We are a service company that treats weeds under orchard trees and builds its own field equipment.
We need a battery-electric vehicle with a six-axis arm and a spray tool that follows the trunks, five a year.

1. Without arm and tool: at most 1,700 mm long and 950 mm wide. Empty mass with arm: at most 250 kg.
2. It turns with its outer front corner inside a 3 m radius, drives at 0.7 m/s or more, and climbs 15% on soft grass with a full tank.
3. All four wheels stay on the ground when one stands on a 40 mm clod.
4. It carries at least 45 litres, and sprays at least 2.5 L/min at 5 bar over a band 0.6 m wide.
5. The arm carries 5 kg at full stretch, tool included. It holds its tool face 600 mm out from the vehicle's centreline, 450 mm or less above the ground. It serves the rows on both sides.
6. Tool face to ISO 9409-1-50-4-M6. The arm's foot also fits our test bench: four M8 on a 132 mm circle and two 8 mm dowels.
7. The tool passes trunks while the vehicle drives on. It presses on the bark with 10 N at most.
8. 48 V supply, two hours of work per charge. One person changes the battery, so it weighs 18 kg at most.
9. A red button, or a touch at front or rear, stops vehicle, arm and spray.
10. It carries our navigation set: a computer of 340 x 156 x 100 mm and 4.5 kg, a satellite receiver with two antennas, a 32-beam lidar with a free view forward, and a stereo camera.
11. It works in rain and in its own mist; the arm is sealed to IP54.
12. Our fitters can change any one arm joint with hand tools.

**Design reasoning**

**What the orchard asks of the wheels**

Full, the machine weighs about 180 + 55 = 235 kg. Soft grass resists with perhaps a tenth of the weight, so a 15% slope asks 235 x 9.81 x 0.25 = 576 N, or 58 Nm at each of two driven wheels of 200 mm radius. A bought 800 W transaxle with differential gives 80 Nm a wheel at 230°/s, which is 0.80 m/s.

Skid steering would save the knuckles. But turning on the spot drags four tyres sideways: 0.6 x 235 x 9.81 x 0.4 = 553 Nm, or about 164 Nm a side over a 676 mm track. That is far more than climbing needs, and it tears the turf. So the front wheels steer. One servo turns a crank, and two tie rods turn the knuckles, the inner wheel by about 29°.

**Four wheels on a clod**

On a rigid frame, one wheel on a clod lifts another. The rear axle therefore swings as a whole, which keeps the transaxle in one piece, and each front wheel has its own arm. A front arm is 255 mm long and moves 7° up and 4.5° down: 31 + 20 = 51 mm between the two wheels. The pivots are acetal bushes on hardened sleeves and need no grease.

**Where tank and arm stand**

The tank's top is 803 mm above the ground and the arm's shoulder 720 mm, so a level arm can't swing across the tank. At the tail it can go round the end of the vehicle to the other side. The tank takes the middle, and the computers and the lidar stand in front.

The shoulder sweeps a radius of about 209 mm. A straight-sided tank would stand about 200 mm from the base axis and be hit. Its long sides are therefore drawn in by 15%, which leaves about 14 mm. That waist, the saddle for the pump and the belly between the deck rails suit rotational moulding in polyethylene, with 4 mm walls.

**Three large joints, three small ones**

At full stretch the shoulder carries the 5 kg at 0.958 m (47 Nm), the wrists (26), the forearm (17) and the upper arm (17), with link masses estimated: 107 Nm in all. A 1.45 Nm motor through a 100:1 strain-wave reducer at 75% gives the 108 Nm that the reducer bears on average, with 150 Nm at the peak.

Six equal joints would mean fewer kinds of piece. But the bought gear and motor of a large joint weigh 2.0 kg against 0.55 kg. Three of them at the wrist would add 3 x 1.5 x 9.81 x 0.85 = 38 Nm, and the shoulder would be overloaded. The wrists therefore get a smaller size, rated at 11 Nm and 28 Nm peak. A 5 kg load 200 mm from a wrist axis asks 9.8 Nm, and the wrist's own weight adds nearly 2 Nm, so such a load already draws a little on the peak torque.

The reducer's crossed-roller bearing carries each link. The upper arm is an 82.55 x 3 mm aluminium tube, which bends with 107,000 / 14,400 = 7 MPa.

The brake is a star wheel that slips on its bonded friction linings and is caught by a pin when power drops. Two faces under 140 N at 14.75 mm radius slip at 1.45 Nm or more, which holds 145 Nm at the joint. A rigid catch would send the rotor's whole shock through the reducer.

**A tool that gives way by itself**

The arm could draw back from each trunk by camera. At 0.4 m/s, a delay of 0.1 s is already 40 mm. So the tool has a passive swing arm: a trunk pushes it open by up to 150°, an elastic strap shuts it, and a one-way damper slows only the closing. Three free-turning discs roll along the bark.

The strap pulls with 27 N at most, and its post lies 98 mm from the hinge. The torque is therefore below 2.7 Nm, which is 7.6 N pushed squarely at the tip disc, 357 mm out.

Discs and plates stand among the nozzles. Fibreboard would swell there, so they are 10 mm HDPE. HDPE creeps under a bolt, so the plates' bolts clamp steel sleeves. The board under the junction box is made the same way, because MDF would last there only as long as its varnish.

**Spray, hose and cable**

Four nozzles of 0.75 L/min give 3 L/min at 5 bar. The 4 L/min pump stands on the tank, so the feed hose starts high and comes down onto the base's axis. It bows over the elbow and crosses the wrist as a coil. That costs range: while it is connected, the controller limits every joint, the last one to ±90° from the working position.

One cable with 48 V and a data bus runs through the hollow joints from board to board. The arm's controller limits it to 600 W, or 12.5 A, behind a 15 A fuse.

**Making five a year**

No stamping or injection tool pays at this number. The frame is sawn square tube and laser-cut sheet, welded. The body is folded sheet. The deck equipment sits on slotted profile, so its places can change. The joints' shafts, hubs and carriers are turned. The T-shaped housings are sand cast in A356 from two patterns, each with one core. Caps are sintered nylon.

**Assembly and service**

The frame comes first, then electrics, axles and steering, body, wheels, tank and boxes, arm and tool. The slot nuts go into the deck rails before the rails are screwed down, because the screw heads then block the slot. Each joint is built on the bench as a cartridge and enters its housing from the output end. Radial screws under a rubber band join it to the next link. The battery is unplugged at its face, freed of four screws and drawn out at the tail.

**Check against the brief**

1. Size: met, 1,513 x 830 mm over the safety edges, and about 900 mm wide with the wheels at full lock. Mass: estimated at 180 kg, to be weighed.
2. Turning: met, about 2.4 m. Speed: 0.80 m/s, but above 0.4 m/s only while a safety-rated scanner reports a clear field; until one is fitted, 0.4 m/s is the limit and the 0.7 m/s is missed. Slope: met for torque; grip on wet grass is to be tested.
3. Clod: to be tested. The travel of 51 mm is enough, but the front springs stiffen just above the full load, and may hold the nose so high that the other front wheel barely touches. With 35 litres, one front damper under the whole 510 N goes in by about 15 mm and the other comes out by 20, which leaves 5 of the 40 mm to the tyres and the wheel's own weight. A softer second spring rate must be worked out before release.
4. Tank: met, about 55 litres. Flow: 3 L/min by the nozzles' rating; what the pump gives at that pressure is to be tested. The band should be about 0.7 m; to be tested with water.
5. Payload: not shown. With its centre at the tool face only 1 Nm is in hand at the shoulder, on estimated link masses; a centre further out draws on the joints' peak torque. Links and tool must be weighed and the sum redone; above 108 Nm the links must be lighter. Reach: met, 713 mm out at 413 mm height. Both sides: missed in part. The arm reaches the left row, but the tool is handed: its swing arm points backward there, so driving forward it follows trunks only on the right. The left row needs a mirrored second tool; or may the vehicle drive each alley up and back?
6. Both interfaces: met, if the bench leaves the arm's cable a way out under the middle of the foot.
7. Bark: met in part. The swing arm presses with less than 7.6 N when it is pushed squarely at the tip disc, at rest; nearer than 2.7 / 10 = 0.27 m to the hinge, this sum no longer keeps it under 10 N. The force there, in oblique contact and at the first knock is to be worked out and tested. If it is too high, the strap must be softer, and against the knock the swing arm lighter or the vehicle slower. The other two discs don't give way, so the 10 N is missed if the arm brings them too close to a trunk. They need sprung mounts that stay below 10 N over a travel to be worked out, and the upper plate and the hinge damper, which stand in the way, must make room for it.
8. Battery: met at 15.4 kg. The load is about 200 W for electronics, 67 for the pump, 135 for holding the arm and 165 for driving, so 1,440 / 567 = 2.5 hours; to be tested.
9. Stop: met for the button by its wiring: the safety relay cuts drives and pump, the brakes close and the spray valves shut. The front edge gives 52 mm, and the estimated stop from 0.4 m/s takes 44 mm. The rear edge gives only 14 mm, so reversing is held to 0.15 m/s. Both are to be tested. A 15% descent pulls with 1.5 m/s² against the brakes. There the need is missed, and both edges must be deeper, sized by the stop measured there with a full tank on wet grass; 187 mm of length are free.
10. Navigation set: met. All of it is fitted, and the lidar looks out about 690 mm up, over everything ahead of it. The tank blocks the lidar's view to the rear.
11. Rain and IP54: to be tested.
12. Joint change: met by the radial screws; the time is to be tested.

Some weak spots have to go. The lidar isn't safety-rated, and nothing guards the sides or the arm's sweep. The sides need safety edges too, and the arm a safety-rated limit on speed and force, which is to be worked out and will slow it. A trunk jammed against the fully open swing arm overloads the last joint at 28 / 0.428 = 65 N. A switch on the hinge has to stop the vehicle before that.

Two more stay open. The joints' end stops exist only in software; each joint needs a hard stop. A full tank bulges and takes part of the shoulder's 14 mm; how much is to be worked out, and the waist deepened if the two could touch.

None of this is in the model below yet. Scanner, edges, arm limit, disc mounts, hinge switch, joint stops, front springs and the open sums hold up its release, and so does the second tool, unless the vehicle may drive each alley up and back.

design.py (build123d, millimetres) builds the pieces and their assembly, and ends with product, the parts list, where each made piece names the folder of its shop programs. Its other words: bodies: what moves as one, the first standing still; joins: how the copies of a body hold; joints: a tree, each at 0 in the pose drawn; stops: copies that meet at the end of a range; loops: pins that close a linkage; couples: gears, screws, belts and cables; rolls: how it runs on the floor; springs: their two ends; cables: drawn only; order: each copy with the way it comes from, and how far; show: about six seconds of the product at work; along: threaded on before the wire is fixed; bends: pressed aside as the other moves; carries: the load of its use; yearly: how many are made in a year; spec: the ratings, loads, sizes and flows of such a product; drives: what moves each axis; tools: tool points with their payload. Part 1 of 6:

FILE: design.py
"""Orchard sprayer: a steered vehicle with a six-axis arm and a trunk-following tool.

x points forward, y to the vehicle's left, z up; the tail panel stands at x = 0.
"""

from collections import defaultdict, namedtuple
from contextlib import contextmanager
from functools import cache
from itertools import accumulate
from math import atan2, cos, degrees, hypot, radians, sin, sqrt, tan
from types import SimpleNamespace as Sizes

from build123d import *


# ---------------------------------------------------------------- stock
TUBE, TUBE_WALL = 38.1, 3  # 1 1/2 inch square tube
SKIN, SHEET, LUG, PLATE = 1.52, 3.04, 4.76, 6.35  # sheet and plate gauges
BOARD = 10  # polyethylene sheet, on the tool and under the junction box
SEAM = 0.05  # root gap of the body's welds

# ---------------------------------------------------------------- body
DECK_Z, BODY_LENGTH = 493, 1222
DECK_Y, CREASE_Y = 298, 375  # half widths of the flat top and of the whole body
SHOULDER_SLOPE, FLANK_BEND = 24, 97
END_CHAMFER = 30
TAIL_FLANK, NOSE_FLANK, ARCH_LIP = 90, 32, 12  # measured down the flank
REAR_ARCH = [(32, TAIL_FLANK), (108, ARCH_LIP, 30), (404, ARCH_LIP, 14), (398, 56), (430, 56, 20), (468, ARCH_LIP)]
FRONT_ARCH = [(752, ARCH_LIP), (812, 40, 4), (850, ARCH_LIP, 25), (1144, ARCH_LIP, 14), (1156, 44, 8)]
LAMP_Y, LAMP_Z, LAMP_D = 294, 423, 56
BUTTON_Y, BUTTON_HOLE = 254, 22.3  # 22 mm panel device
GRILLE = [(191, 458), (248, 382), (185, 357)]  # y, z
GRILLE_THICK, GRILLE_SLOPE, GRILLE_LAND = 21, 3.5, 3  # its face falls away from a crease in the middle; its lower edges are bevelled down to a land
GRILLE_RIBS, GRILLE_PITCH, GRILLE_GROOVE, GRILLE_DEEP = 10, 8.5, 4, 3
GRILLE_SCREWS = [(y, z) for y in (-140, 140) for z in (403.5, 437.5)]
SKIRT_UPPER, SKIRT_TAB, SKIRT_BENDS = 123, 42, (61, 30, 65)
SKIRT_TOP_X, SKIRT_KNEE_X, SKIRT_FOOT_X, SKIRT_NOSE = (476, 695), (447, 769), (505, 765), (778, 58)
SKIRT_SCREW_X, SKIRT_SCREW_UP = (512, 724), 24
SKIRT_FOOT_SCREW_X = (580, 730)
TRIM_STUDS, VENT_STUDS = [(715, 35), (755, 106)], [(488, 26), (465, 99)]  # x, and down the skirt; their heads lie flush under the paint
TRIM_TOP = [(690, 2), (736, 2), (750, 11)]  # it follows the deck's flank
TRIM_X, TRIM_CORNER, TRIM_BEND = 816, 40, 85
TRIM_FLANGE, TRIM_FOOT = 125, (225, 55)  # it closes the front arch behind the wheel; its foot: down the skirt, and in from it
VENT_LEAN, VENT_DOWN, VENT_WIDTH = 17.5, (8, 116), 88  # its lower corner clears the rear tyre by 4 at full bump
VENT_SLOTS, VENT_FIRST, VENT_PITCH, VENT_SLOT = 7, 24, 13.5, (60, 3.5)

# ---------------------------------------------------------------- frame
FRAME_TOP = DECK_Z - SKIN
RAIL_Y, TOP_RAIL_X = 208, (45, 1180)
TOP_Z, LOW_Z = FRAME_TOP - TUBE / 2, 248.5  # centres of the upper and lower tubes
CROSS_LENGTH = 2 * RAIL_Y - TUBE
POST_LENGTH = TOP_Z - LOW_Z - TUBE
BUMPER_Z, BUMPER_HALF = 189, 400
REAR_BUMPER_X, REAR_STAY_Y = -48, 190
FRONT_BUMPER_X, FRONT_STAY_Y, HANGER_X = 1345, 100, 1160
FRONT_STRAIGHT, FRONT_SWEEP, FRONT_RADIUS, FRONT_END = 255, 12, 150, 115  # its ends clear the steered tyres by 20
EDGES = {"Rear": (22, 28), "Front": (60, 34)}  # safety edges: depth and height; they give all but 8 of their depth
CRADLE_X, CRADLE_Z = (50, 200), BUMPER_Z + TUBE / 2
CRADLE_NOTCH = (100, 350)  # the cables' way over the cradle's wall: half width, and the height of its floor
BATTERY, BATTERY_PLUG = (145, 450, 140), (-55, 66, 96)  # it is unplugged at its face, and slides out under the grille
BATTERY_SCREWS = [(x, y) for x in (35, 115) for y in (-140, 140)]  # from below
LINERS = {"Rear": (204, 522, 128), "Front": (842, 1178, 44)}  # from x, to x, drop
# The front wall closes the arches ahead of the wheels: it stands on the stays, and leans back under the nose to the hangers
FRONT_WALL_X, FRONT_WALL_KNEE, FRONT_WALL_BEND = 1236, 406, 53
FRONT_WALL_EDGE = [(145, 310, 30), (200, 358, 60), (284, 400, 3)]  # y, z, radius; it clears the tyres at full lock and bump
FRONT_WALL_FOOT, FRONT_WALL_TOP, FRONT_WALL_NOTCH = 125, 335, (24, 30)  # half widths; the notch for the camera's lead
CABLE_Z, CABLE_HOLE, ENTRY_SLOT, ENTRY_PITCH = 432, 32, (160, 22), 16
ENTRIES = {"Rear": (9, 7, 4, 4, 4.5, 4, 4, 4, 7), "Front": (7, 5, 4, 5, 4)}  # the cables through each bulkhead, from the right
COVER_RIM, COVER_FOAM, COVER_GAP = 24, 3, 2  # the bay's side covers squeeze their foam by a third

# ---------------------------------------------------------------- running gear
REAR_X, FRONT_X, WHEEL_R = 272, 1075, 200
HUB_Y, REAR_HUB_Y = 335, 358
TYRE_WIDTH, TYRE_OFFSET, LUGS, SIDEWALL_RIBS = 130, -20, 11, (136, 150)
RIM_R, RIM_WIDTH, RIM_SHEET = 101.5, 98, 3  # 8 inch split rim
BEAD_R = 99.4  # the tyre's bead is stretched onto it
WHEEL_PCD, RIM_PCD, HUB_PILOT = 100, 150, 50
VALVE_STEM, VALVE_R, VALVE_Z = 8, 82, 12  # a tyre's valve: its stem, and where that bends outward
HUB_BEARINGS, HUB_BEARING_WIDTH = (-34, -2), 12  # the inboard faces of a front hub's two 6203, from the rim's seat
RING_PRESS = {"6203": 0.033, "6001": 0.025}  # N7 at its tight end: an outer ring that turns under its load stays tight in aluminium 45 K above assembly
SWING_Y = {"rear": 140, "front": 130}  # the front arms stand clear of the inner tyre at full lock and bump
SWING_LENGTH, PIVOT_IN = 256, 20
# The rear axle swings as a whole; each front wheel has an arm of its own, so that all four wheels follow rough ground.
BUMP, DROOP = {"rear": 5.5, "front": 7}, {"rear": 3.8, "front": 4.5}  # degrees of the arms
AXLE_PAD, AXLE_PLATE, PAD_BOLTS, PAD_EDGE = 27, 9.53, (36, 22), 11
REAR_ARM_X, FRONT_ARM_X = REAR_X + AXLE_PAD + AXLE_PLATE, FRONT_X - TUBE / 2  # the arms' axle ends
REAR_PIVOT_X, FRONT_PIVOT_X = REAR_ARM_X + SWING_LENGTH - PIVOT_IN, FRONT_ARM_X - SWING_LENGTH + PIVOT_IN
BAY_X = (REAR_PIVOT_X - TUBE / 2, FRONT_PIVOT_X + TUBE / 2)
# A pivot: its bolt clamps a hardened stainless sleeve in the fork, and two flanged acetal bushes in a welded tube turn on that sleeve without grease.
# The tube stands at least 6.7 proud of its arm or beam on each side, which leaves a land beyond the 3 mm fillet.
PIVOT_GAP, KINGPIN_GAP, SLEEVE_D, END_FLOAT, PIN_HOLE = 80, 56, 16, 0.4, 12.3
PIVOT_TUBE, BUSH_D, BUSH_LENGTH, BUSH_FLANGE = 25, 19.5, 16, 2
EYE_LENGTH, FORK_GAP = 42, 42.4  # a damper's upper eye
BUSH_PRESS, BUSH_PLAY = 0.1, 0.1  # a plastic bush closes by its press fit, and is bored that much larger to keep this play
RIVET_NUT = (7, 12)
LUG_DROP = LOW_Z - TUBE / 2 - WHEEL_R
DAMPER_EYE, DAMPER_LEAN = (12, 52), 58  # lower eye from the arm's end; the upper one leans back
DAMPER_RISE = TOP_Z - TUBE / 2 - LUG_DROP - WHEEL_R - DAMPER_EYE[1]
DAMPER_LENGTH, SPRING_D = hypot(DAMPER_LEAN, DAMPER_RISE), 44
SPRING_SEAT, LOWER_SEAT = 28, 46  # from the upper and the lower eye
COILS, COIL_GAP = {"rear": (6.3, 10.5, 6), "front": (5, 12, 7)}, 0.5  # wire, turns, and how many of them are wound close, with this gap
KINGPIN_Y, KINGPIN_IN, KNUCKLE_WEB = 262, 18, 30
BEAM_Y = (SWING_Y["front"] - TUBE / 2, KINGPIN_Y + KINGPIN_IN)
STEER_ARM, STEER_LOCK = (75, 24), 26  # Ackermann: the arms point at the rear axle's middle
SERVO_X, CRANK_PIN, SERVO_BOLTS, CRANK_PCD = 930, (70, 15), 36, 26
TIE_ROD = KINGPIN_Y - STEER_ARM[1] - CRANK_PIN[1]
BALL_D, BALL_WIDTH, BALL_SPACER = 16, 12, 3  # M8 rod ends
SERVO_Z, STEER_Z = LOW_Z - TUBE / 2, WHEEL_R - KINGPIN_GAP / 2 - PLATE  # undersides of the servo, and of crank and steering arms
STUB_THREAD, DRIVE_PIN = 16, 8
STUB_COLLAR = HUB_Y - KINGPIN_Y - KNUCKLE_WEB - PLATE + HUB_BEARINGS[0]  # what the hub's bearings leave
# Units in the bay: name, x, y, turn, length, width, height
UNITS = [("Arm controller", 605, 0, 90, 330, 150, 140), ("Motor driver", 765, -143, 0, 110, 85, 50),
         ("Vehicle controller", 765, -69, 0, 110, 60, 35), ("Converter 24 V", 765, -10, 0, 110, 55, 40),
         ("Converter 12 V", 765, 47, 0, 110, 55, 55), ("Main fuse", 698, 132, 90, 80, 30, 30),
         ("Contactor", 738, 132, 90, 60, 44, 60), ("Contactor", 785, 132, 90, 60, 44, 60), ("Precharge unit", 822, 115, 90, 50, 24, 35)]
UNIT_SIZES = {name: size for name, _, _, _, *size in UNITS}
EAR, EAR_THICK = 12, 3.5

# ---------------------------------------------------------------- deck equipment
DECK_RAIL, DECK_RAIL_X = (40, 15), (70, 1194)
DECK_SCREW_X = (162, 420, 640, 900, 1115)
RAIL_TOP = DECK_Z + DECK_RAIL[1]
SLOT_10, SLOT_6 = (5, 3, 10, 7, 6, 12), (3, 1.8, 5.5, 3.5, 2.8, 6.2)  # half widths and depths of a T-slot
RISER, RISER_X, RISER_HALF, RISER_SKIN, BRACKET = 40, (90, 235), 228, 1.5, 38
ARM_X, ARM_PLATE, ARM_PLATE_Y = 168, 9.53, 130
ARM_PLATE_X, ARM_PLATE_SCREW_Y = (72, 262), 110
ARM_Z = RAIL_TOP + RISER + ARM_PLATE
TANK_X, TANK_HEIGHT, TANK_WALL = 521, 295, 4
# Each row runs round the tank, and arches over its ends: height above the rails at the ends and along the sides, half width, half length
TANK_ROWS = [(0, 0, 98, 322), (6, 6, 116, 348), (20, 20, 134, 374), (45, 44, 148, 398), (80, 68, 153, 412), (120, 90, 153, 416), (160, 114, 153, 416), (177, 130, 153, 411),
             (186, 141, 153, 397), (189, 151, 153, 380), (198, 170, 153, 366), (212, 190, 152, 362), (234, 213, 151, 357), (253, 233, 147, 351), (265, 247, 143, 358),
             (276, 262, 132, 362), (287, 280, 106, 358), (293, 291, 74, 346), (TANK_HEIGHT, TANK_HEIGHT, 48, 330)]
TANK_OVAL = 0.55  # an end's depth, as a share of its half width
TANK_WAIST = 0.15  # the long sides draw in by this share, so that the arm's shoulder turns past the tank when it is full and bulges
SADDLE = (278, 205, 35, 20)  # pump and filler stand between two humps: floor, half length, slope and radius of its walls
TANK_END, DRAIN_Z = 411, 19  # each end is a flat panel, which runs down into a sump
# The sump flares from that panel into the belly: y, half widths at foot and top, heights of foot and top, corner radius
SUMP, SUMP_EDGE = [(TANK_END, 42, 56, -8, 135, 14), (TANK_END - 90, 100, 110, 4, 135, 48)], 9
BELLY = (72, RAIL_Y - DECK_RAIL[0] / 2 - 2, 12)  # it drops between the deck rails, and holds the tank sideways: half width, half length, depth
DIMPLE_PITCH, DIMPLE_Z, DIMPLE, DIMPLE_DEEP = 215, 124, (56, 56), 5  # three shallow pockets in each long side
FILLER_Y, FILLER_D, FILLER_PCD = 125, 110, 136
PUMP_AT, PUMP_FEET, SUCTION_AT = (24, -60), (30, 38), (-22, 30)
PUMP_LEAD = 6  # its cores have 1.5 mm2
WELL_HOLE, WELL_FLANGE, DRAIN_HOLE = 8, 1, 20  # rubber well nuts seal the screws in the tank
SUCTION_HOSE, FEED_HOSE, NOZZLE_HOSE, CLIP_RISE = 10, 8, 4, 7.5
HOSE_CLAMP_ANGLE, HOSE_CLAMP_SIDE, HOSE_CLAMP_FOOT = -78, 11, 2.5  # at the forearm's end: from the tube's dowel, and the hose from the screw
HOSE_COIL_R, HOSE_COIL_TURNS = 27, 5  # the feed hose crosses the wrist as a coil, which pulls out to 0.7 m
HOSE_COIL_AT = (233, 138), -574, 443
# The feed hose comes down from a bow onto the base's axis, so that the arm swings round the tail to either side without drawing on it.
HOSE_LIMITS = {"base": (-185, 20), "shoulder": (-10, 45), "elbow": (-20, 30), "wrist 1": (-60, 30), "wrist 2": (-30, 30), "wrist 3": (-90, 90)}
HOSE_BOW = (252, 345)  # its foot and its crown above the arm's mounting face
STRAP_X, STRAP_LEAN, STRAP_WIDTH = (268, 724), 12, 35  # its eyes on the deck rail; it leans outward onto the tank's hump
COMPUTER_X, COMPUTER, COMPUTER_SCREWS = 862, (156, 340, 100), (60, 180)
DECK_PLATE_X, DECK_PLATE_SCREW_X = (742, 1030), (762, 1005)
RECEIVER = (112, 250, 70)
BOX_BOARD_X, BOX_BOARD_Y, BOX_BOARD_SCREW_X = (1032, 1250), 222, (1060, 1170)
BOARD_SLEEVE, BOARD_WASHER = (6.4, 15), (6.4, 18, 1.6)  # the sleeve stands on both lips of the deck rail's slot, and the washer holds the board down
BOX_X, BOX, BOX_LID, BOX_RIM, BOX_SCREWS = 1150, (208, 340, 106), 24, 10, (80, 140)
BOX_HOLE, BOX_HOLE_Z, GLAND_Y = 32, 40, (0, -110)  # the box's cable ways, and the two in its rear wall that have glands
GLAND_CABLES = {5: -4, 4: 4}  # each gland seals two cables: diameter, and place across it
AIR_HOLE, AIR_SCREWS, AIR_Z, AIR_OUT_Y = 58, 40, 42, -95  # in at the left wall, out at the front past the vision computer
LIDAR_X, LIDAR_D, LIDAR_HEIGHT, LIDAR_CAP, MOUNT, MOUNT_HEIGHT = 1178, 100, 72, 4, 140, 24
MOUNT_SCREWS, LIDAR_PCD = 58, 70
CAMERA_TILT, CAMERA_Z, CAMERA_SCREW_Y, NOSE_HOLE = 20, 446, 40, 14
DECK_HOLE_X, ARM_SOCKET = (712, 966), (-24, 42)  # cable ways; the ends of the arm's connector from the deck
ARM_SOCKET_Y = 166  # beside the arm plate, where a hand pulls the plug
ARM_LEAD = (450, 520, 29)  # its cable's heights under the deck and under the plate, and the width of its bow over the plug
GROMMET_GRIP = 0.3  # rubber is this much larger all round than its hole

# ---------------------------------------------------------------- arm
POSE = (-84.5, 18, -77, 57.5, -2.5, 84.5)
SHOULDER_HEIGHT, UPPER_ARM, FOREARM, WRIST_OFFSET = 162.5, 425, 392.2, 133.3
RIM_SLOPE, CAP_BEAD, CAP_PANEL = 22, 3, (16, 18, 0.6)  # a raised panel on the cap's side: width, height, rise
# A joint is measured along its axis from the running gap toward its cap; its branch points along x.
LARGE = Sizes(
    name="Large", d=116, wall=5, axis=62.5, branch=75, branch_d=114, blend=4, rim=37, top=68, dome=19, cap_wall=2.5, window=(44, 18),
    band=12, seat=112, band_d=115, spigot=104, screw=4, screws=8, screw_length=10, lip=8, boss=(50.5, 5.5), pocket=7, cap_screws=(50, 130, 230, 310), panels=(180,),
    # inside
    reducer=(110, 6, 28), reducer_pcd=102, face=-6, output=(76, 48), output_pcd=62, reducer_screw=35, reducer_screws=12, hub_screw=12, hub_screws=16, hub_web=4.5,
    flange=34, ledge=(91, 47), sleeve=(88, 76, 71), bearing=(25, 37, 7), bearing_name="6805", collar=30, shaft_end=24, shaft_bore=20,
    stator=(45, 38, 68), plate=79, pillar_pcd=82, pillar=23, star=(30, 22, 92.5), solenoid=(27, 14), spring=(34, 140), flats=22.4, circlip=(22.9, 1.2),
    ring=44.5, pole=2, reader=18.4, air_gap=0.7,
    tube=(19.05, 1.5), journal=18, bush=21, pcb=98, socket=(28, 39), motor_plug=15.6, wire=1.4, cable=4.5, seal=(55.7, 2.5), rated=108, peak=150)
SMALL = Sizes(
    name="Small", d=76, wall=4, axis=49, branch=50.7, branch_d=74.5, blend=3, rim=25, top=52, dome=12, cap_wall=2, window=(26, 12),
    band=9, seat=73, band_d=75, spigot=67, screw=3, screws=6, screw_length=8, lip=6, boss=(32.5, 3.7), pocket=6.2, cap_screws=(60, 180, 300), panels=(150, 210),
    # inside
    reducer=(70, 5, 22), reducer_pcd=64, face=-1.5, output=(50, 32), output_pcd=41, reducer_screw=30, reducer_screws=6, hub_screw=10, hub_screws=8, hub_web=3.5,
    flange=27, ledge=(57.5, 39), sleeve=(56, 44, 50), bearing=(17, 26, 5), bearing_name="6803", collar=21.5, shaft_end=16, shaft_bore=13.5,
    stator=(28, 31, 47), plate=56, pillar_pcd=50, pillar=21, star=(21, 15, 67.5), solenoid=(18.5, 10), spring=(22, 40), flats=15.1, circlip=(15.2, 1),
    ring=29, pole=1.28, reader=11.25, air_gap=0.5,
    tube=(12.7, 1.2), journal=12, bush=14.5, pcb=65, socket=(19, 26), motor_plug=9.8, wire=1, cable=3, seal=(36.4, 2), rated=11, peak=28)
GAP, PCB, STAR, RATIO = 1, 1.6, 1.9, 100  # running gap; board and brake star; reducers
SLIP, PLAY, SNUG, BOND, TUBE_BOND = 0.05, 0.1, 0.01, 0.1, 0.3  # pilots; spigots in mouths; bearing seats; bonded seats; in a drawn tube
FELT, BAND_GRIP, SQUEEZE = 1.2, 0.6, 0.35  # the felt in the running gap; a band's bore under its seat; the caps' sponge cord
BRAKE_PIN, BRAKE_STROKE, WAVE, THRUST, LINING, LEAD_HOLE = 3, 2.5, 3, 0.91, 0.5, 6
CHIP, RING_FLOAT = 0.9, 0.3  # height of an encoder chip; room to set the output ring's air gap
SEAL_WASHER = (3, 5.7, 1)  # under each of the caps' screws
ODD_SCREW, JOINT_PIN, LINK_PIN = 10, (3, 8), (4, 6)  # a mouth's first screw is out of step, and dowels clock the rest
PILLAR_ANGLES, SOLENOID_ANGLE, LEAD_ANGLE = (30, 150, 270), 105, 225
FOOT_D, FOOT_SKIRT, FOOT_BORE, FOOT_HEIGHT = 151, 22, 98, SHOULDER_HEIGHT - LARGE.axis
FOOT_PCD, FOOT_NOTCH, FOOT_VEE = 132, 8.5, 110  # the foot pattern of the 5 kg class: four M8 and two 8 mm dowels
FOOT_COVER, FOOT_COVER_PCD, FOOT_RECESS, FOOT_GASKET = 116, 107, 6, (1.25, 1)  # it closes the foot from below; its gasket free and squeezed
ELBOW_DROP, ELBOW_REACH, ELBOW_THROAT, ELBOW_COLLAR = 68, 71, 6, 1.5
ELBOW = Sizes(name="Elbow", branch_d=100, band=12, seat=98, band_d=101, spigot=90, screw=4, screws=8, screw_length=10, lip=7)
UPPER_TUBE, FORE_TUBE, LINK_WALL = 82.55, 73.025, 3  # 3 1/4 and 2 7/8 inch
FLARE, WRIST_FLARE, LAP, WRIST_PIN_ANGLE = 20, 4, 22, 180
UPPER_TUBE_LENGTH = UPPER_ARM - 2 * (LARGE.branch + FLARE)
FORE_TUBE_LENGTH = FOREARM - ELBOW_REACH - FLARE - SMALL.branch - WRIST_FLARE
FOREARM_OFFSET = LARGE.branch - ELBOW_DROP
EXTENSION = WRIST_OFFSET - FOREARM_OFFSET - SMALL.axis - SMALL.branch
TOOL_FLANGE, FLANGE_D, FLANGE_STEP = 50.6, 63, 6
FLANGE_PCD, FLANGE_RECESS = 50, 31.5  # ISO 9409-1-50-4-M6
SENSOR, SENSOR_PCD, SENSOR_PILOT, FLANGE_FLOOR = 20, 44, 20, 5  # the force and torque sensor in the tool flange

# ---------------------------------------------------------------- tool, measured from the flange's face
PROFILE, ADAPTER, ADAPTER_D, ADAPTER_EAR = 20, 25, 67, (11, 17)
# The coupling stays on the arm. Its boss reaches through the adapter into a block on the body rail, and one screw from the side holds it there.
COUPLING, COUPLING_BOSS, COUPLING_JOURNAL, COUPLING_PIN = 4, 30, 24, (6, 16)
TOOL_BLOCK_X, TOOL_BLOCK_SCREW_X, SIDE_SCREW_ANGLE, SIDE_SCREW_SEAT = (-34, 29), (-16, 21), 45, 20
EAR_SLEEVE = 10  # the ear's bolt bears on steel
ADAPTER_SINK, EAR_SCREW = (11, 7), (-32, -11)  # pockets for the coupling's screw heads; x and z of the screw in the ear
CARRIER_X, CARRIER_Y = -28, (-48, 165)
BODY_RAIL_X, BODY_RAIL_Y = (-116, 198), -36
BODY_RAIL_TOP = -ADAPTER - PROFILE
HINGE_X, FIXED_DISC_X, SPARE_BOLT_X = -72, 185, -108
UPPER_PLATE_BOLT_X, UPPER_POST = (8, 60), (8, -62)
BRACKET_Y, BRACKET_TOP, BRACKET_BOLT_Y = (ADAPTER_D / 2, 181), (-5, -17), (60, 108)  # near and far end
BRACKET_TAB = (112, 140, -61)  # its far end hangs below the rail: from y, full depth from y, z
DISCS = {"Disc": (230, 22), "Hinge disc": (230, 46), "Tip disc": (164, 16)}  # outside and centre hole
DISC_HUB, DISC_PCD, DISC_RECESS, DISC_LIP, DISC_POST = (78, 4), 66, 1, 2, 12.5  # a flanged hub under each disc
INSERT_HOLE = (5, 7)  # blind from below, for the M4 inserts that hold hubs and hose clip
# Polyethylene creeps, so each M5 bolt through a plate clamps a steel limiter, whose sunk flange bridges the rail's slot.
LIMITER_D, LIMITER_FLANGE = 7, (15, 1.2)
TOOL_CLIP_AT, TOOL_CLIP_SIDE = (195, -62), 17  # under the swing plate: its hose
BORE_CLIP, BORE_CLIP_LAND = (29.4, 1.2), 2.1  # DIN 472 under each disc's bearing: groove and thickness
SWING_GAP, SWING_AT_REST, SWING_RANGE = 12, -33, 150
SWING_TOP = BODY_RAIL_TOP - PROFILE - SWING_GAP
# The swing arm's own axes: u along its long rail, v across, from the hinge
LONG_RAIL_U, LONG_RAIL_V, HINGE_BLOCK = (PROFILE / 2, 402), -105, (36, 35, 62)
TIP_RAIL_U, TIP_RAIL_ANGLE, TIP_RAIL_LENGTH, TIP_DISC_AT = 388, 105, 185, 125
HINGE_PLATE_BOLTS, HINGE_PLATE_SCREWS = [(0, -86), (0, LONG_RAIL_V), (50, LONG_RAIL_V)], [(-10, -22), (38, -84)]  # through the rails; into the block
SHORT_RAIL_SCREW_V, LONG_RAIL_SCREW_U, TIP_BOLT_U, TENON = (-46, -70), 24, 367, (5.9, 1.7)
SWING_PLATE_BOLT_U, GUSSET_BOLT_U, GUSSET_BOLT_AT, LOWER_POST = (150, 255), (350, 385), (14, 38), (72, -67)
RAIL_WASHER, HINGE_WASHER = (5.3, 15, 1.2), (8.4, 20, 2)  # they bridge a slot, and bear on the profile's solid corners
RING_SPACER, RING_SPACERS = 15, {"Disc": 3, "Tip disc": 12}  # they clamp the discs' inner rings: diameter and heights
JOURNAL, TOOL_BEARING, TOOL_BEARING_WIDTH, SEAT_LEAD = 12, 28, 8, 0.4  # bearing 6001 in hinge and discs
HINGE_DAMPER, DAMPER_PEG = (42, 12), (0, -18)  # under the hinge block, in the hinge disc's hole
STOP_R, STOP_D, GUIDE_R = CARRIER_X - HINGE_X, 18, 11
POST_HIGH, ELASTIC, ELASTIC_EDGE = 4, (10, 2), 63  # the strap bends over the upper plate's edge this far from its post
BRACE_Y, BRACE_WIDTH, BRACE_NOZZLE, CARRIER_NOZZLE_Y = 30, 16, 0.28, 150
NOZZLE_ANGLE = Sizes(size=28, width=20, wall=3, bolt=5, at=16)  # the corner bracket under which the outer nozzle hangs
NOZZLE_REACH, NOZZLE_EAR, NOZZLE_INLET, VALVE_Y = 20, 2, 8, (66, 78, 90, 102)

# ---------------------------------------------------------------- standard parts
PITCH = {3: 0.5, 4: 0.7, 5: 0.8, 6: 1, 8: 1.25, 10: 1.5, 12: 1.75}
CLEAR = {3: 3.4, 4: 4.5, 5: 5.5, 6: 6.6, 8: 9, 10: 11}
TAP_DRILL = {3: 2.5, 4: 3.3, 5: 4.2, 6: 5, 8: 6.8, 10: 8.5, 12: 10.5}
CAP_HEAD = {3: (5.5, 2.5), 4: (7, 3), 5: (8.5, 4), 6: (10, 5), 8: (13, 6)}  # across, key
BUTTON_HEAD = {4: (7.6, 2.2, 2.5), 5: (9.5, 2.75, 3), 6: (10.5, 3.3, 4)}
HEXAGON = {4: (7, 2.8, 3.2, 5), 5: (8, 3.5, 4.7, 6.2), 8: (13, 5.3, 6.8, 9.2), 10: (16, 6.4, 8.4, 11.4), 12: (18, 7.5, 10.8, 14.4)}  # flats, head, nut, with insert
WASHERS = {8: (8.4, 16, 1.6), 12: (13, 24, 2.5)}  # bore, outside, thickness
BEARINGS = {"6805": (25, 28.8, 37, 7), "6803": (17, 19.9, 26, 5), "6001": (12, 17.1, 28, 8), "6203": (17, 24.4, 40, 12)}
SUNK, PILOT, CLINCH_HOLE, STUD_HOLE = 0.25, 3.2, 5.4, 4  # countersunk heads lie below a round face; holes for a 4.2 tapping screw, an M4 clinch nut and an M4 clinch stud

UP, DOWN, SIDES = (0, 0, 1), (0, 0, -1), (1, -1)
BASE = (Align.CENTER, Align.CENTER, Align.MIN)
FLIP = Rot(180, 0, 0)


# ================================================================ modelling helpers
def polar(r, angle, *z):
    return (r * cos(radians(angle)), r * sin(radians(angle)), *z)


def around(count, start=0):
    return [start + 360 * k / count for k in range(count)]


def corners(x, y):
    return [(a * x, b * y) for a in SIDES for b in SIDES]


def outline(points, plane=Plane.XY):
    """A sketch through points; a third number rounds that corner."""
    spots, turns = [Vector(*p[:2]) for p in points], []
    for k, (at, p) in enumerate(zip(spots, points)):
        a, b = ((other - at).normalized() for other in (spots[k - 1], spots[(k + 1) % len(spots)]))
        half, radius = radians(a.get_angle(b)) / 2, p[2] if len(p) == 3 else 0
        turns.append([at + a * radius / tan(half), at + (a + b).normalized() * (radius / sin(half) - radius), at + b * radius / tan(half)] if radius else [at])
    edges = []
    for turn, following in zip(turns, turns[1:] + turns[:1]):
        edges += [Edge.make_three_point_arc(*turn)] if len(turn) == 3 else []
        edges.append(Edge.make_line(turn[-1], following[0]))
    face = Face(Wire(edges))
    return plane * (face if face.normal_at().Z > 0 else -face)


def turned(points):
    """Half a section (radius, height) to revolve about z; a third number chamfers that corner."""
    path = []
    for k, (r, z, *size) in enumerate(points):
        for other in (points[k - 1], points[(k + 1) % len(points)]) if size else ():
            share = size[0] / hypot(other[0] - r, other[1] - z)
            path.append((r + (other[0] - r) * share, z + (other[1] - z) * share))
        path += [] if size else [(r, z)]
    return outline(path, Plane.XZ)


def rod(start, end, d):
    way = Vector(end) - Vector(start)
    return Solid.make_cylinder(d / 2, way.length, Plane(start, z_dir=way))


def block(x, y, z):
    return Solid.make_box(x[1] - x[0], y[1] - y[0], z[1] - z[0], Plane((x[0], y[0], z[0])))


Bore = namedtuple("Bore", "at along d depth tap tap_depth sink ream fine", defaults=(0, 0, 0, 0, 0))


def tapped(at, along, size, length, through=False, fine=0):
    """fine is the pitch of a fine thread."""
    return Bore(at, along, size - fine if fine else TAP_DRILL[size], length + (0 if through else 3 * PITCH[size]), size, length, fine=fine)


def drill(bores):
    """Takes drilled, tapped and countersunk holes out of the part that is being built."""
    cutters = []
    for b in bores:
        r, mouth = b.d / 2, (b.tap or b.ream or b.d) / 2
        side = [(b.sink / 2 + 0.3, -1), (b.sink / 2 + 0.3, -0.3), (mouth, b.sink / 2 - mouth)] if b.sink else [(mouth, -1)]
        side += [(mouth, b.tap_depth), (r, b.tap_depth), (r, b.depth)] if 0 < b.tap_depth < b.depth else [(mouth, b.depth)]
        cutters.append(Plane(b.at, z_dir=b.along) * Solid.revolve(turned([(0, -1), *side, (0, b.depth)]), 360, Axis.Z))
    add(cutters, mode=Mode.SUBTRACT)


def pierce(spots, d):
    """Round holes in the sketch that is being built."""
    with Locations(*spots):
        Circle(d / 2, mode=Mode.SUBTRACT)


class Fold:
    """Parallel bends of a sheet, along x. Each is (distance of the underside's sharp corner from y = 0, angle up)."""

    def __init__(self, thickness, radius, *bends):
        self.thickness, self.radius, self.bends = thickness, radius, bends
        self.k = 0.38 if radius <= thickness else 0.43 if radius <= 3 * thickness else 0.5

    def allowance(self, angle):
        return radians(abs(angle)) * (self.radius + self.k * self.thickness)

    def setback(self, angle):
        return (self.radius + self.thickness * (angle > 0)) * tan(radians(abs(angle)) / 2)

    def flat(self, s):
        """Where a point that lies s along the folded underside is in the blank."""
        lost = sum(2 * self.setback(a) - self.allowance(a) for c, a in self.bends if 0 < c / s < 1) if s else 0
        return s - lost if s > 0 else s + lost

    def zone(self, k):
        """Where bend k begins and ends in the blank."""
        corner, angle = self.bends[k]
        way = 1 if corner > 0 else -1
        start = self.flat(corner - way * self.setback(angle))
        return start, start + way * self.allowance(angle)

    def frame(self, k):
        """Moves what lies beyond bend k from the blank to its folded place."""
        corner, angle = self.bends[k]
        (start, end), way = self.zone(k), 1 if corner > 0 else -1
        z = self.thickness + self.radius if angle > 0 else -self.radius
        return self.before(k) * Pos(0, start, z) * Rot(way * angle, 0, 0) * Pos(0, -end, -z)

    def before(self, k):
        inner = [i for i, (c, _) in enumerate(self.bends) if 0 < c / self.bends[k][0] < 1]
        return self.frame(max(inner, key=lambda i: abs(self.bends[i][0]))) if inner else Location()

    def solids(self, blank):
        """The flats and the bends of the folded blank."""
        far, t, face = 2000, self.thickness, blank.faces()[0]
        zones = [self.zone(k) for k in range(len(self.bends))]

        def strip(a, b):
            cut = face.intersect(outline([(-far, a), (far, a), (far, b), (-far, b)]))
            return [f for part in (cut if isinstance(cut, list) else [cut]) for f in part.faces()]

        def beyond(y, way):
            return way * min([way * a for a, _ in zones if way * a > way * y] + [far])

        parts = [Solid.extrude(f, (0, 0, t)) for f in strip(beyond(0, -1), beyond(0, 1))]
        for k, ((corner, angle), (start, end)) in enumerate(zip(self.bends, zones)):
            way = 1 if corner > 0 else -1
            hinge = Axis((0, start, t + self.radius if angle > 0 else -self.radius), (way * angle, 0, 0))
            for box in (f.bounding_box() for f in strip(start, end)):
                edge = Face(Wire.make_polygon([(x, start, z) for x, z in ((box.min.X, 0), (box.max.X, 0), (box.max.X, t), (box.min.X, t))]))
                parts.append(self.before(k) * Solid.revolve(edge, abs(angle), hinge))
            parts += [self.frame(k) * Solid.extrude(f, (0, 0, t)) for f in strip(end, beyond(end, way))]
        return parts


def frame(origin, x, z):
    return Plane(origin, x_dir=x, z_dir=z).location


def point(place, *xyz):
    return [round(v, 4) for v in (place * Pos(*xyz)).position]


def direction(place, *xyz):
    return [round(v, 6) for v in (place * Pos(*xyz)).position - place.position]


# ================================================================ arm
def mouth_angles(j):
    return [a - ODD_SCREW * (k == 0) for k, a in enumerate(around(j.screws, 180 / j.screws))]


def mouth_holes(j, at=Location()):
    """The countersunk holes under a band; the mouth's end face is z = 0 and it opens toward +z."""
    r = j.seat / 2
    return [Bore(point(at, *polar(r, a, -j.band / 2)), direction(at, *polar(-1, a, 0)), CLEAR[j.screw], r - j.spigot / 2 + 1,
                 sink=round(2.24 * j.screw + 2 * SUNK, 2)) for a in mouth_angles(j)]


def spigot_holes(j, at=Location(), through=True):
    return [tapped(point(at, *polar(j.spigot / 2, a, -j.band / 2)), direction(at, *polar(-1, a, 0)), j.screw, j.lip + 0.5 * through, through) for a in mouth_angles(j)]


def mouth_cut(j, at):
    """What is machined from a casting's mouth: the band's seat and the bore for the next spigot."""
    seat = turned([(j.seat / 2, 1), (j.seat / 2, -j.band), (j.branch_d / 2 + 0.5, -j.band), (j.branch_d / 2 + 0.5, 1)])
    bore = turned([(0, 1), (0, -j.band), (j.spigot / 2, -j.band), (j.spigot / 2, -0.4), (j.spigot / 2 + 1.4, 1)])
    return [at * Solid.revolve(face, 360, Axis.Z) for face in (seat, bore)]


def mouth(j):
    return Pos(j.branch, 0, j.axis) * Rot(0, 90, 0)


def rim_plane(j):
    return Plane((0, 0, j.axis + j.rim), x_dir=(cos(radians(RIM_SLOPE)), 0, sin(radians(RIM_SLOPE))),
                 z_dir=(-sin(radians(RIM_SLOPE)), 0, cos(radians(RIM_SLOPE))))


def rim_height(j, x):
    return j.axis + j.rim + x * tan(radians(RIM_SLOPE))


def cap_screws(j):
    """x, y and the height of the rim at each of a cap's screws."""
    return [(x, y, rim_height(j, x)) for x, y in (polar(j.boss[0], a) for a in j.cap_screws)]


def housing_skin(j, below, above, beyond):
    """Barrel and branch, blended, drawn out past their finished faces."""
    with BuildPart() as part:
        add([rod((0, 0, -below), (0, 0, j.axis + j.top + above), j.d), rod((0, 0, j.axis), (j.branch + beyond, 0, j.axis), j.branch_d)])
        fillet([e for e in part.edges() if e.geom_type not in (GeomType.CIRCLE, GeomType.LINE)], j.blend)
    return part.part


def housing_room(j, below, above, beyond, stock=0):
    """The cored inside: reducer room, ledge, motor room with the cap's bosses, and the branch behind its window."""
    inside, front = j.d / 2 - j.wall, j.reducer[0] / 2 - stock
    with BuildPart() as branch:
        add(rod((0, 0, j.axis), (j.branch + beyond, 0, j.axis), j.spigot - 4))
        Cylinder(j.d / 2, 2 * j.d, align=BASE, mode=Mode.SUBTRACT)
    with BuildPart() as part:
        revolve(outline([(0, -below), (front, -below), (front, j.flange - stock, stock), (j.ledge[0] / 2, j.flange - stock), (j.ledge[0] / 2, j.ledge[1]),
                        (inside, j.ledge[1] + 3, 3), (inside, j.axis + j.top + above), (0, j.axis + j.top + above)], Plane.XZ), Axis.Z)
        add([rod((x, y, j.ledge[1] - 1), (x, y, 2 * j.d), 2 * j.boss[1]) for x, y, _ in cap_screws(j)], mode=Mode.SUBTRACT)
        add(rod((0, 0, j.axis + j.window[1]), (j.d / 2 + 2, 0, j.axis + j.window[1]), j.window[0]))
        add(branch.part)
    return part.part


def pin_seat(at, along, d, depth):
    """A dowel is pressed into it."""
    return Bore(at, along, d - 0.2, depth, ream=d - 0.02)


def reducer_circle(j, z):
    return [polar(j.reducer_pcd / 2, a, z) for a in around(j.reducer_screws, 180 / j.reducer_screws)]


def output_circle(j, z):
    return [polar(j.output_pcd / 2, a, z) for a in around(j.hub_screws)]


def reducer_holes(j):
    length = j.reducer_screw - (j.flange - j.reducer[1]) + 1
    return [tapped(at, UP, j.screw, length) for at in reducer_circle(j, j.flange)] + [Bore((j.reducer_pcd / 2, 0, j.flange), UP, JOINT_PIN[0] + PLAY, 5)]


def cap_holes(j):
    return [tapped((x, y, z), DOWN, 3, 9) for x, y, z in cap_screws(j)]


@cache
def _housing(name):
    j = LARGE if name == "Large" else SMALL
    with BuildPart() as part:
        add(housing_skin(j, -GAP, 0, 0))
        add(housing_room(j, 1, 1, 1), mode=Mode.SUBTRACT)
        split(bisect_by=rim_plane(j), keep=Keep.BOTTOM)
        add(mouth_cut(j, mouth(j)), mode=Mode.SUBTRACT)
        revolve(turned([(0, 0), (j.reducer[0] / 2 + GAP + 0.4, 0), (j.reducer[0] / 2 - 1, GAP + 1.4), (0, GAP + 1.4)]), Axis.Z, mode=Mode.SUBTRACT)  # lead-in
        drill(mouth_holes(j, mouth(j)) + reducer_holes(j) + cap_holes(j))
    return part.part


def make_housing(j):
    return _housing(j.name)


def dome(j, inset):
    """Loft sections from the slanted rim to the flat crown."""
    sections = []
    for angle in (0, 12, 26, 42, 58, 72, 84):
        rise = sin(radians(angle)) / sin(radians(84))
        r = j.d / 2 - inset - (j.dome - inset) * (1 - cos(radians(angle))) ** 1.2
        tilt = atan2((1 - rise) * tan(radians(RIM_SLOPE)), 1)
        z = j.axis + j.rim + rise * (j.top - inset - j.rim) - (0.5 if inset and not angle else 0)
        plane = Plane((0, 0, z), x_dir=(cos(tilt), 0, sin(tilt)), z_dir=(-sin(tilt), 0, cos(tilt)))
        sections.append(Face(Wire(Edge.make_ellipse(r / cos(tilt), r, plane))))
    return sections


def cap_seat(j, z):
    """Height of a cap screw's seat where the rim is z high."""
    return z + 4


def rim_ring(j, inner, outer):
    with BuildSketch(rim_plane(j)) as ring:
        for r, mode in ((outer, Mode.ADD), (inner, Mode.SUBTRACT)):
            Ellipse(r / cos(radians(RIM_SLOPE)), r, mode=mode)
    return ring.sketch


def make_cap(j):
    (r, cord), (wide, high, rise) = j.seal, CAP_PANEL
    with BuildPart() as room:
        loft(dome(j, j.cap_wall))
        add([rod((x, y, j.axis), (x, y, 2 * j.d), j.pocket + 4) for x, y, _ in cap_screws(j)], mode=Mode.SUBTRACT)
    with BuildPart() as panels:
        for angle in j.panels:
            foot = rim_height(j, polar(j.d / 2, angle)[0])
            add(Rot(0, 0, angle) * block((j.d / 4, j.d), (-wide / 2, wide / 2), (foot - 3, foot + high)))
        loft(dome(j, -rise), mode=Mode.INTERSECT)
        split(bisect_by=rim_plane(j).offset(CAP_BEAD / 2))
    with BuildPart() as part:
        loft(dome(j, 0))
        add(panels.part)
        add(room.part, mode=Mode.SUBTRACT)
        extrude(rim_ring(j, r - 0.6 * cord - 1.2, j.d / 2 + 1), CAP_BEAD)  # bead round the rim
        extrude(rim_ring(j, r - 0.6 * cord, r + 0.6 * cord), (1 - SQUEEZE) * cord, mode=Mode.SUBTRACT)  # the seal's groove
        for x, y, z in cap_screws(j):
            add([rod((x, y, cap_seat(j, z)), (x, y, 2 * j.d), j.pocket), rod((x, y, j.axis), (x, y, 2 * j.d), CLEAR[3])], mode=Mode.SUBTRACT)
    return part.part


def make_cap_seal(j):
    """Sponge cord, which follows a sintered face that strays by 0.3."""
    r, cord = j.seal
    with BuildPart() as part:
        path = Edge.make_ellipse(r / cos(radians(RIM_SLOPE)), r, rim_plane(j).offset((0.5 - SQUEEZE) * cord))
        with BuildSketch(Plane(path @ 0, z_dir=path % 0)):
            Circle(cord / 2)
        sweep(path=path)
    return part.part


def make_band(j):
    bore = (j.seat - BAND_GRIP) / 2
    with BuildPart() as part:
        revolve(turned([(bore, 0), (j.band_d / 2, 0), (j.band_d / 2, -j.band), (bore, -j.band)]), Axis.Z)
    return part.part

def felt_ring_flat(j):
    with BuildSketch() as flat:
        Circle(j.band_d / 2)
        Circle(j.spigot / 2 + 0.2, mode=Mode.SUBTRACT)
    return flat.sketch


def make_felt_ring(j):
    """Greased, and squeezed in the running gap."""
    with BuildPart() as part:
        extrude(felt_ring_flat(j), FELT)
    return part.part


def hub_pin(j, z):
    return polar(j.output_pcd / 2, 180 / j.hub_screws, z)


def hub_holes(j):
    return ([Bore(at, DOWN, CLEAR[j.screw], j.hub_web) for at in output_circle(j, j.face)] + [pin_seat(hub_pin(j, j.face), DOWN, JOINT_PIN[0], j.hub_web)]
            + spigot_holes(j, through=False))


def make_output_hub(j):
    """A cup that the reducer's output end sinks into."""
    r, cup, bore, under = (j.spigot - PLAY) / 2, (j.output[0] + SLIP) / 2, (j.journal + SLIP) / 2, j.face - j.hub_web
    recess = (j.output_pcd + CAP_HEAD[j.screw][0]) / 2 + 1
    with BuildPart() as part:
        revolve(turned([(bore, under), (recess, under), (recess, -j.band), (r, -j.band, 0.6), (r, GAP), (cup, GAP, 0.4), (cup, j.face), (bore, j.face, 0.2)]), Axis.Z)
        drill(hub_holes(j))
    return part.part


def board_height(j):
    return j.plate + j.pillar


def tube_top(j):
    return board_height(j) + PCB + 6


def make_cable_tube(j):
    """Both ends are turned: one is bonded in the hub up to its shoulder, the other runs in the board's bush."""
    r, end, bore, low, step_z = j.tube[0] / 2, j.journal / 2, j.tube[0] / 2 - j.tube[1], j.face - j.hub_web, board_height(j) - 1.5
    with BuildPart() as part:
        revolve(turned([(bore, low, 0.3), (end, low, 0.3), (end, j.face), (r, j.face), (r, step_z), (end, step_z), (end, tube_top(j), 0.3), (bore, tube_top(j), 0.3)]), Axis.Z)
    return part.part


def make_tube_bush(j):
    """Centres the cable tube, and with it the output encoder's ring, in the driver board; z = 0 is the board's top."""
    r, bore = (j.bush + BUSH_PRESS) / 2, (j.journal + BUSH_PRESS + BUSH_PLAY) / 2
    with BuildPart() as part:
        revolve(turned([(bore, -PCB - 0.6, 0.3), (r, -PCB - 0.6, 0.3), (r, 0), (r + 1, 0), (r + 1, 1.5), (bore, 1.5)]), Axis.Z)
    return part.part


def front_seat(j):
    """Height of the shoulder that the motor shaft's front bearing stands on."""
    return j.reducer[2] + 2


def rear_seat(j):
    return j.sleeve[2] + 1 + j.bearing[2] - 2


def carrier_holes(j):
    return ([Bore(at, DOWN, CLEAR[j.screw], j.flange - j.reducer[2]) for at in reducer_circle(j, j.flange)]
            + [tapped(polar(j.pillar_pcd / 2, a, j.sleeve[2]), DOWN, 3, 7) for a in PILLAR_ANGLES]
            + [pin_seat((j.reducer_pcd / 2, 0, j.reducer[2]), UP, JOINT_PIN[0], j.flange - j.reducer[2])])


def make_motor_carrier(j):
    r, low, seat, top = (j.reducer[0] - SLIP) / 2, j.reducer[2], (j.bearing[1] - SNUG) / 2, front_seat(j) + j.bearing[2]
    with BuildPart() as part:
        revolve(turned([(seat - 2, low), (r, low, 0.4), (r, j.flange, 0.4), (j.sleeve[0] / 2, j.flange), (j.sleeve[0] / 2, j.sleeve[2], 0.4),
                        (j.sleeve[1] / 2, j.sleeve[2], 0.4), (j.sleeve[1] / 2, j.stator[1]), (j.sleeve[1] / 2 - 2, j.stator[1]),
                        (j.sleeve[1] / 2 - 2, top), (seat, top, 0.4), (seat, front_seat(j)), (seat - 2, front_seat(j))]), Axis.Z)
        drill(carrier_holes(j))
    return part.part


def solenoid_spot(j):
    return polar(j.solenoid[0], SOLENOID_ANGLE, j.plate)


def lead_spot(j):
    """Where the motor's leads pass the end plate."""
    return polar((j.sleeve[1] + j.bearing[1]) / 4 + 0.5, LEAD_ANGLE)


def end_plate_holes(j):
    deep = j.plate - j.sleeve[2] + 2
    return ([Bore(polar(j.pillar_pcd / 2, a, j.plate), DOWN, CLEAR[3], deep) for a in PILLAR_ANGLES]
            + [tapped(solenoid_spot(j), DOWN, 4, deep, True), Bore((*lead_spot(j), j.plate), DOWN, LEAD_HOLE, deep)])


def make_end_plate(j):
    seat, pilot, low = (j.bearing[1] - SNUG) / 2, (j.sleeve[1] - SLIP) / 2, j.sleeve[2] - 2
    with BuildPart() as part:
        revolve(turned([(seat, low, 0.4), (pilot, low, 0.4), (pilot, j.sleeve[2]), (j.sleeve[0] / 2, j.sleeve[2]), (j.sleeve[0] / 2, j.plate, 0.4),
                        (seat - 2, j.plate), (seat - 2, rear_seat(j)), (seat, rear_seat(j))]), Axis.Z)
        drill(end_plate_holes(j))
    return part.part


def clutch(j):
    """Heights of the lower and the upper thrust washer, between which the lined brake star slips."""
    return j.star[2] - LINING - THRUST, j.star[2] + STAR + LINING


def circlip_groove(j):
    """Diameter, lower and upper wall, to DIN 471."""
    d, thick = j.circlip
    top = clutch(j)[1] + THRUST + thick
    return d, top - thick - 0.1, top


def shaft_top(j):
    return circlip_groove(j)[2] + 2.8


def flats_foot(j):
    return clutch(j)[0] - 0.6


def make_shaft_blank(j):
    """The motor shaft as turned."""
    end, seat, bore, low = (j.shaft_end - SLIP) / 2, (j.bearing[0] + SNUG) / 2, j.shaft_bore / 2, j.face + 3
    first, second = front_seat(j) + j.bearing[2], rear_seat(j) - j.bearing[2] - 0.1
    with BuildPart() as part:
        revolve(turned([(bore, low), (end, low, 0.4), (end, j.reducer[2] - 2), (seat, j.reducer[2] - 1), (seat, first),
                        (seat + 1.4, first), (seat + 1.4, first + 2), (j.collar / 2, first + 2), (j.collar / 2, second - 1), (seat + 1.4, second - 1), (seat + 1.4, second),
                        (seat, second), (seat, clutch(j)[0] - 2), (end, clutch(j)[0] - 1), (end, shaft_top(j), 0.3), (bore, shaft_top(j))]), Axis.Z)
        d, below, above = circlip_groove(j)
        revolve(turned([(d / 2, below), (end + 1, below), (end + 1, above), (d / 2, above)]), Axis.Z, mode=Mode.SUBTRACT)
    return part.part


def make_motor_shaft(j):
    """Two flats drive the brake's thrust washers."""
    with BuildPart() as part:
        add(make_shaft_blank(j))
        add([Rot(0, 0, a) * block((-j.shaft_end, j.shaft_end), (j.flats / 2, j.shaft_end), (flats_foot(j), shaft_top(j) + 1)) for a in around(2)], mode=Mode.SUBTRACT)
    return part.part


def make_brake_collar(j):
    """Stands on the rear bearing's inner ring, and carries the wave spring."""
    bore, foot, top = (j.bearing[0] + PLAY) / 2, j.bearing[0] / 2 + 1.4, clutch(j)[0] - WAVE
    with BuildPart() as part:
        revolve(turned([(bore, rear_seat(j), 0.3), (foot, rear_seat(j)), (foot, top - 4), (j.spring[0] / 2, top - 4), (j.spring[0] / 2, top, 0.3), (bore, top)]), Axis.Z)
    return part.part


def make_wave_spring(j):
    return make_sleeve(j.bearing[0] + 0.4, j.spring[0], WAVE)


def thrust_washer_flat(j):
    """It turns with the shaft, so that only the linings slip."""
    with BuildSketch() as hole:
        Circle((j.shaft_end + PLAY) / 2)
        Rectangle(2 * j.shaft_end, j.flats + 2 * PLAY, mode=Mode.INTERSECT)
    with BuildSketch() as flat:
        Circle(j.spring[0] / 2)
        add(hole.sketch, mode=Mode.SUBTRACT)
    return flat.sketch


def make_thrust_washer(j):
    return make_plate(thrust_washer_flat(j), THRUST)


def make_brake_lining(j):
    return make_sleeve(j.bearing[0], j.spring[0], LINING)


def make_circlip(j):
    """Takes the wave spring's force."""
    d, thick = j.circlip
    lugs = [polar(d / 2 + 2, s * 16) for s in SIDES]
    with BuildPart() as part:
        with BuildSketch():
            with Locations((-0.5, 0)):
                Circle(d / 2 + 2.2)
            with Locations(*lugs):
                Circle(1.9)
            pierce([(0, 0)], d)
            pierce(lugs, 1.7)
            Rectangle(d, 1.2, align=(Align.MIN, Align.CENTER), mode=Mode.SUBTRACT)
        extrude(amount=thick)
    return part.part


def make_lead_bush():
    with BuildPart() as part:
        r = LEAD_HOLE / 2
        revolve(turned([(r - 0.7, -8), (r + 0.1, -8), (r + 0.1, 0), (r + 0.8, 0), (r + 0.8, 1), (r - 0.7, 1)]), Axis.Z)
    return part.part


def brake_star_flat(j):
    """Its linings, at a friction of 0.35 to 0.45, slip at 1.45 to 1.9 N m (the small one's at 0.27 to 0.35).

    That holds 145 (27) N m at the joint, and a stop from speed puts at most 150 (20) through the reducer."""
    tip, root, _ = j.star
    with BuildSketch() as flat:
        add(outline([p for a in around(6, SOLENOID_ANGLE + 30) for p in (polar(root, a - 16), polar(tip, a - 6), polar(tip, a + 6), polar(root, a + 16))]))
        pierce([(0, 0)], j.shaft_end + 0.2)
    return flat.sketch


def make_brake_star(j):
    with BuildPart() as part:
        extrude(brake_star_flat(j), STAR)
    return part.part


def driver_board_flat(j):
    with BuildSketch() as flat:
        Circle(j.pcb / 2)
        pierce([(0, 0)], j.bush)
        pierce(pillar_spots(j), 3.2)
        pierce([(x, y) for x, y, _ in cap_screws(j)], j.pocket + 5)
    return flat.sketch


def make_driver_board(j):
    with BuildPart() as part:
        extrude(driver_board_flat(j), PCB)
    return part.part


def make_reducer_case(j):
    """Flexspline with the outer ring of the crossed-roller bearing."""
    (d, low, high), r = j.reducer, j.output[0] / 2 + 0.1
    middle = low + 6
    with BuildPart() as part:
        revolve(turned([(r, low), ((d - SLIP) / 2, low, 0.4), ((d - SLIP) / 2, high, 0.4), (j.output[1] / 2 - 0.5, high), (j.output[1] / 2 - 0.5, high - 3), (r, high - 3),
                        (r, middle + 3), (r + 3, middle), (r, middle - 3)]), Axis.Z)
        drill([Bore(at, UP, CLEAR[j.screw], high - low) for at in reducer_circle(j, low)])
    return part.part


def output_threads(j):
    return [tapped(at, UP, j.screw, 2 * j.screw + 2, True) for at in output_circle(j, j.face)]


def make_reducer_output(j):
    """Circular spline with the inner ring of the crossed-roller bearing; the whole unit is 34 long, the small one 23.5."""
    (_, low, high), r, bore = j.reducer, j.output[0] / 2, j.output[1] / 2
    middle = low + 6
    with BuildPart() as part:
        revolve(turned([(bore, j.face, 0.4), (r, j.face, 0.4), (r, middle - 3), (r + 3, middle), (r, middle + 3), (r, high - 3.2), (bore, high - 3.2)]), Axis.Z)
        drill(output_threads(j) + [Bore(hub_pin(j, j.face), UP, JOINT_PIN[0] + SLIP, 6)])
    return part.part


def make_sleeve(bore, d, length):
    with BuildPart() as part:
        with BuildSketch():
            Circle(d / 2)
            Circle(bore / 2, mode=Mode.SUBTRACT)
        extrude(amount=length)
    return part.part


def make_wave_generator(j):
    return make_sleeve(j.shaft_end, j.output[1] - 1.4, j.reducer[2] - j.face - 5)


def make_stator(j):
    bore, low, high = j.stator
    with BuildPart() as part:
        revolve(turned([(bore / 2, 0), ((j.sleeve[1] - BOND) / 2, 0, 0.3), ((j.sleeve[1] - BOND) / 2, high - low - 3), (j.sleeve[1] / 2 - 2, high - low - 3),
                        (j.sleeve[1] / 2 - 2, high - low, 1.5), (bore / 2, high - low, 1.5)]), Axis.Z)
    return part.part


def make_rotor(j):
    return make_sleeve(j.collar + BOND, j.stator[0] - 1, j.stator[2] - j.stator[1] - 3)


def make_motor_encoder_ring(j):
    """Its two tracks face the chip under the board. Their poles are so fine that their field ends short of the other ring's chip."""
    return make_sleeve(j.shaft_end, j.ring, board_height(j) - CHIP - j.air_gap - circlip_groove(j)[2])


def make_output_encoder_ring(j):
    """It is pushed down onto a feeler strip on its chip. The tube ends at z = 0, and the lip keeps the wires off its edge."""
    r, bore, lip, recess = j.ring / 2, j.journal / 2, j.tube[0] / 2 - j.tube[1] - 0.2, j.bush / 2 + 1.3
    face = board_height(j) + PCB + CHIP + j.air_gap - tube_top(j)
    with BuildPart() as part:
        revolve(turned([(bore, -4), (recess, -4), (recess, face), (r, face), (r, face + 2), (bore + 1.5, face + 2), (bore + 1.5, RING_FLOAT + 1, 0.4),
                        (lip, RING_FLOAT + 1, 0.4), (lip, RING_FLOAT), (bore, RING_FLOAT)]), Axis.Z)
    return part.part


def make_brake_solenoid(j):
    high = j.star[2] - j.plate
    with BuildPart() as part:
        revolve(turned([(0, -5), (2, -5), (2, 0), (j.solenoid[1] / 2 - 0.3, 0), (j.solenoid[1] / 2 - 0.3, high - 2, 0.5),
                        (BRAKE_PIN / 2 + SLIP, high - 2), (BRAKE_PIN / 2 + SLIP, 1), (0, 1)]), Axis.Z)
    return part.part


def make_brake_pin(j):
    """Drawn powered; without power its spring sends it up between the star's spokes."""
    top = j.star[2] - j.plate + STAR - BRAKE_STROKE
    with BuildPart() as part:
        revolve(turned([(0, 1), (BRAKE_PIN / 2, 1), (BRAKE_PIN / 2, top, 0.4), (0, top)]), Axis.Z)
    return part.part


def pillar_spots(j):
    return [polar(j.pillar_pcd / 2, a) for a in PILLAR_ANGLES]


def pillar_stud(j):
    return j.plate - j.sleeve[2] + 6


def make_pillar(j):
    with BuildPart() as part:
        with BuildSketch():
            RegularPolygon(2.5, 6, major_radius=False)
        extrude(amount=j.pillar)
        add(rod((0, 0, 0), (0, 0, -pillar_stud(j)), 3))
        drill([tapped((0, 0, j.pillar), DOWN, 3, 7, True)])
    return part.part


def foot_bolts():
    return [polar(FOOT_PCD / 2, a) for a in around(4, 45)]


def foot_dowels():
    return [polar(FOOT_PCD / 2, a) for a in around(2, 90)]


def foot_cover_screws():
    return [polar(FOOT_COVER_PCD / 2, a) for a in around(6)]


def foot_cover_flat():
    with BuildSketch() as flat:
        Circle(FOOT_COVER / 2)
    return flat.sketch


def foot_cover_holes():
    return [Bore((x, y, 0), UP, CLEAR[3], LUG, sink=6.8) for x, y in foot_cover_screws()] + [tapped((0, 0, LUG), DOWN, 12, LUG, True, fine=1.5)]


def make_foot_cover():
    """The arm's cable leaves through a gland in its middle."""
    return make_plate(foot_cover_flat(), LUG, foot_cover_holes())


def foot_gasket_flat():
    with BuildSketch() as flat:
        Circle(FOOT_COVER / 2 - 0.5)
        pierce([(0, 0)], FOOT_BORE)
        pierce(foot_cover_screws(), CLEAR[3])
    return flat.sketch


def make_foot_gasket():
    return make_plate(foot_gasket_flat(), FOOT_GASKET[0])


def foot_holes():
    return (mouth_holes(LARGE, Pos(0, 0, FOOT_HEIGHT)) + [Bore((x, y, 0), UP, CLEAR[8], FOOT_SKIRT) for x, y in foot_bolts()]
            + [tapped((x, y, FOOT_RECESS), UP, 3, 8) for x, y in foot_cover_screws()]
            + [Bore((*foot_dowels()[0], 0), UP, 7.8, 13, ream=8.02), Bore((*foot_dowels()[1], 0), UP, 8.3, 13)])  # the second only clocks it


def foot_notch(angle):
    """A vee with a round root, in which a foot bolt's head sits."""
    root, (x, y) = FOOT_PCD / 2 + 0.5 - FOOT_NOTCH / sin(radians(FOOT_VEE / 2)), polar(45, FOOT_VEE / 2)
    return Rot(0, 0, angle) * outline([(root, 0, FOOT_NOTCH), (root + x, -y), (root + x, y)], Plane.XY.offset(FOOT_SKIRT))


def make_foot():
    j, top, recess = LARGE, FOOT_HEIGHT, FOOT_COVER / 2 + 0.2
    with BuildPart() as part:
        revolve(turned([(FOOT_BORE / 2, FOOT_RECESS), (recess, FOOT_RECESS), (recess, 0, 0.5), (FOOT_D / 2, 0, 0.6), (FOOT_D / 2, FOOT_SKIRT), (j.band_d / 2, top - j.band),
                        (j.seat / 2, top - j.band), (j.seat / 2, top), (j.spigot / 2, top, 0.5), (j.spigot / 2, top - j.band), (FOOT_BORE / 2, top - j.band)]), Axis.Z)
        extrude([foot_notch(a) for a in around(4, 45)], top, mode=Mode.SUBTRACT)
        drill(foot_holes())
    return part.part


ELBOW_MOUTH = Pos(ELBOW_REACH, 0, -ELBOW_DROP) * Rot(0, 90, 0)


def elbow_body(first_d, second_d):
    """A quarter bend between the two collars, which narrows from the joint's mouth to the forearm's."""
    x, z = ELBOW_REACH - ELBOW.band - ELBOW_COLLAR / 2, -LARGE.band - ELBOW_COLLAR / 2
    with BuildPart() as part:
        for angle in range(0, 91, 15):
            turn = radians(angle)
            centre = (x * (1 - cos(turn)), 0, z - (ELBOW_DROP + z + ELBOW_THROAT * cos(turn) ** 2) * sin(turn))
            with BuildSketch(Plane(centre, x_dir=(cos(turn), 0, sin(turn)), z_dir=(sin(turn), 0, -cos(turn)))):
                Circle((first_d + (second_d - first_d) * sin(turn) ** 2) / 2)
        loft()
    return part.part


def elbow_rings(first_d, second_d, beyond=0):
    """The straight lengths under the two bands."""
    return [at * rod((0, 0, -j.band), (0, 0, beyond), d) for j, at, d in ((LARGE, Location(), first_d), (ELBOW, ELBOW_MOUTH, second_d))]


def elbow_collars():
    """The shoulders that the bands and the spigots lie against."""
    return [at * Pos(0, 0, -j.band - ELBOW_COLLAR) * make_sleeve(j.spigot - 4, j.branch_d + 0.8, ELBOW_COLLAR) for j, at in ((LARGE, Location()), (ELBOW, ELBOW_MOUTH))]
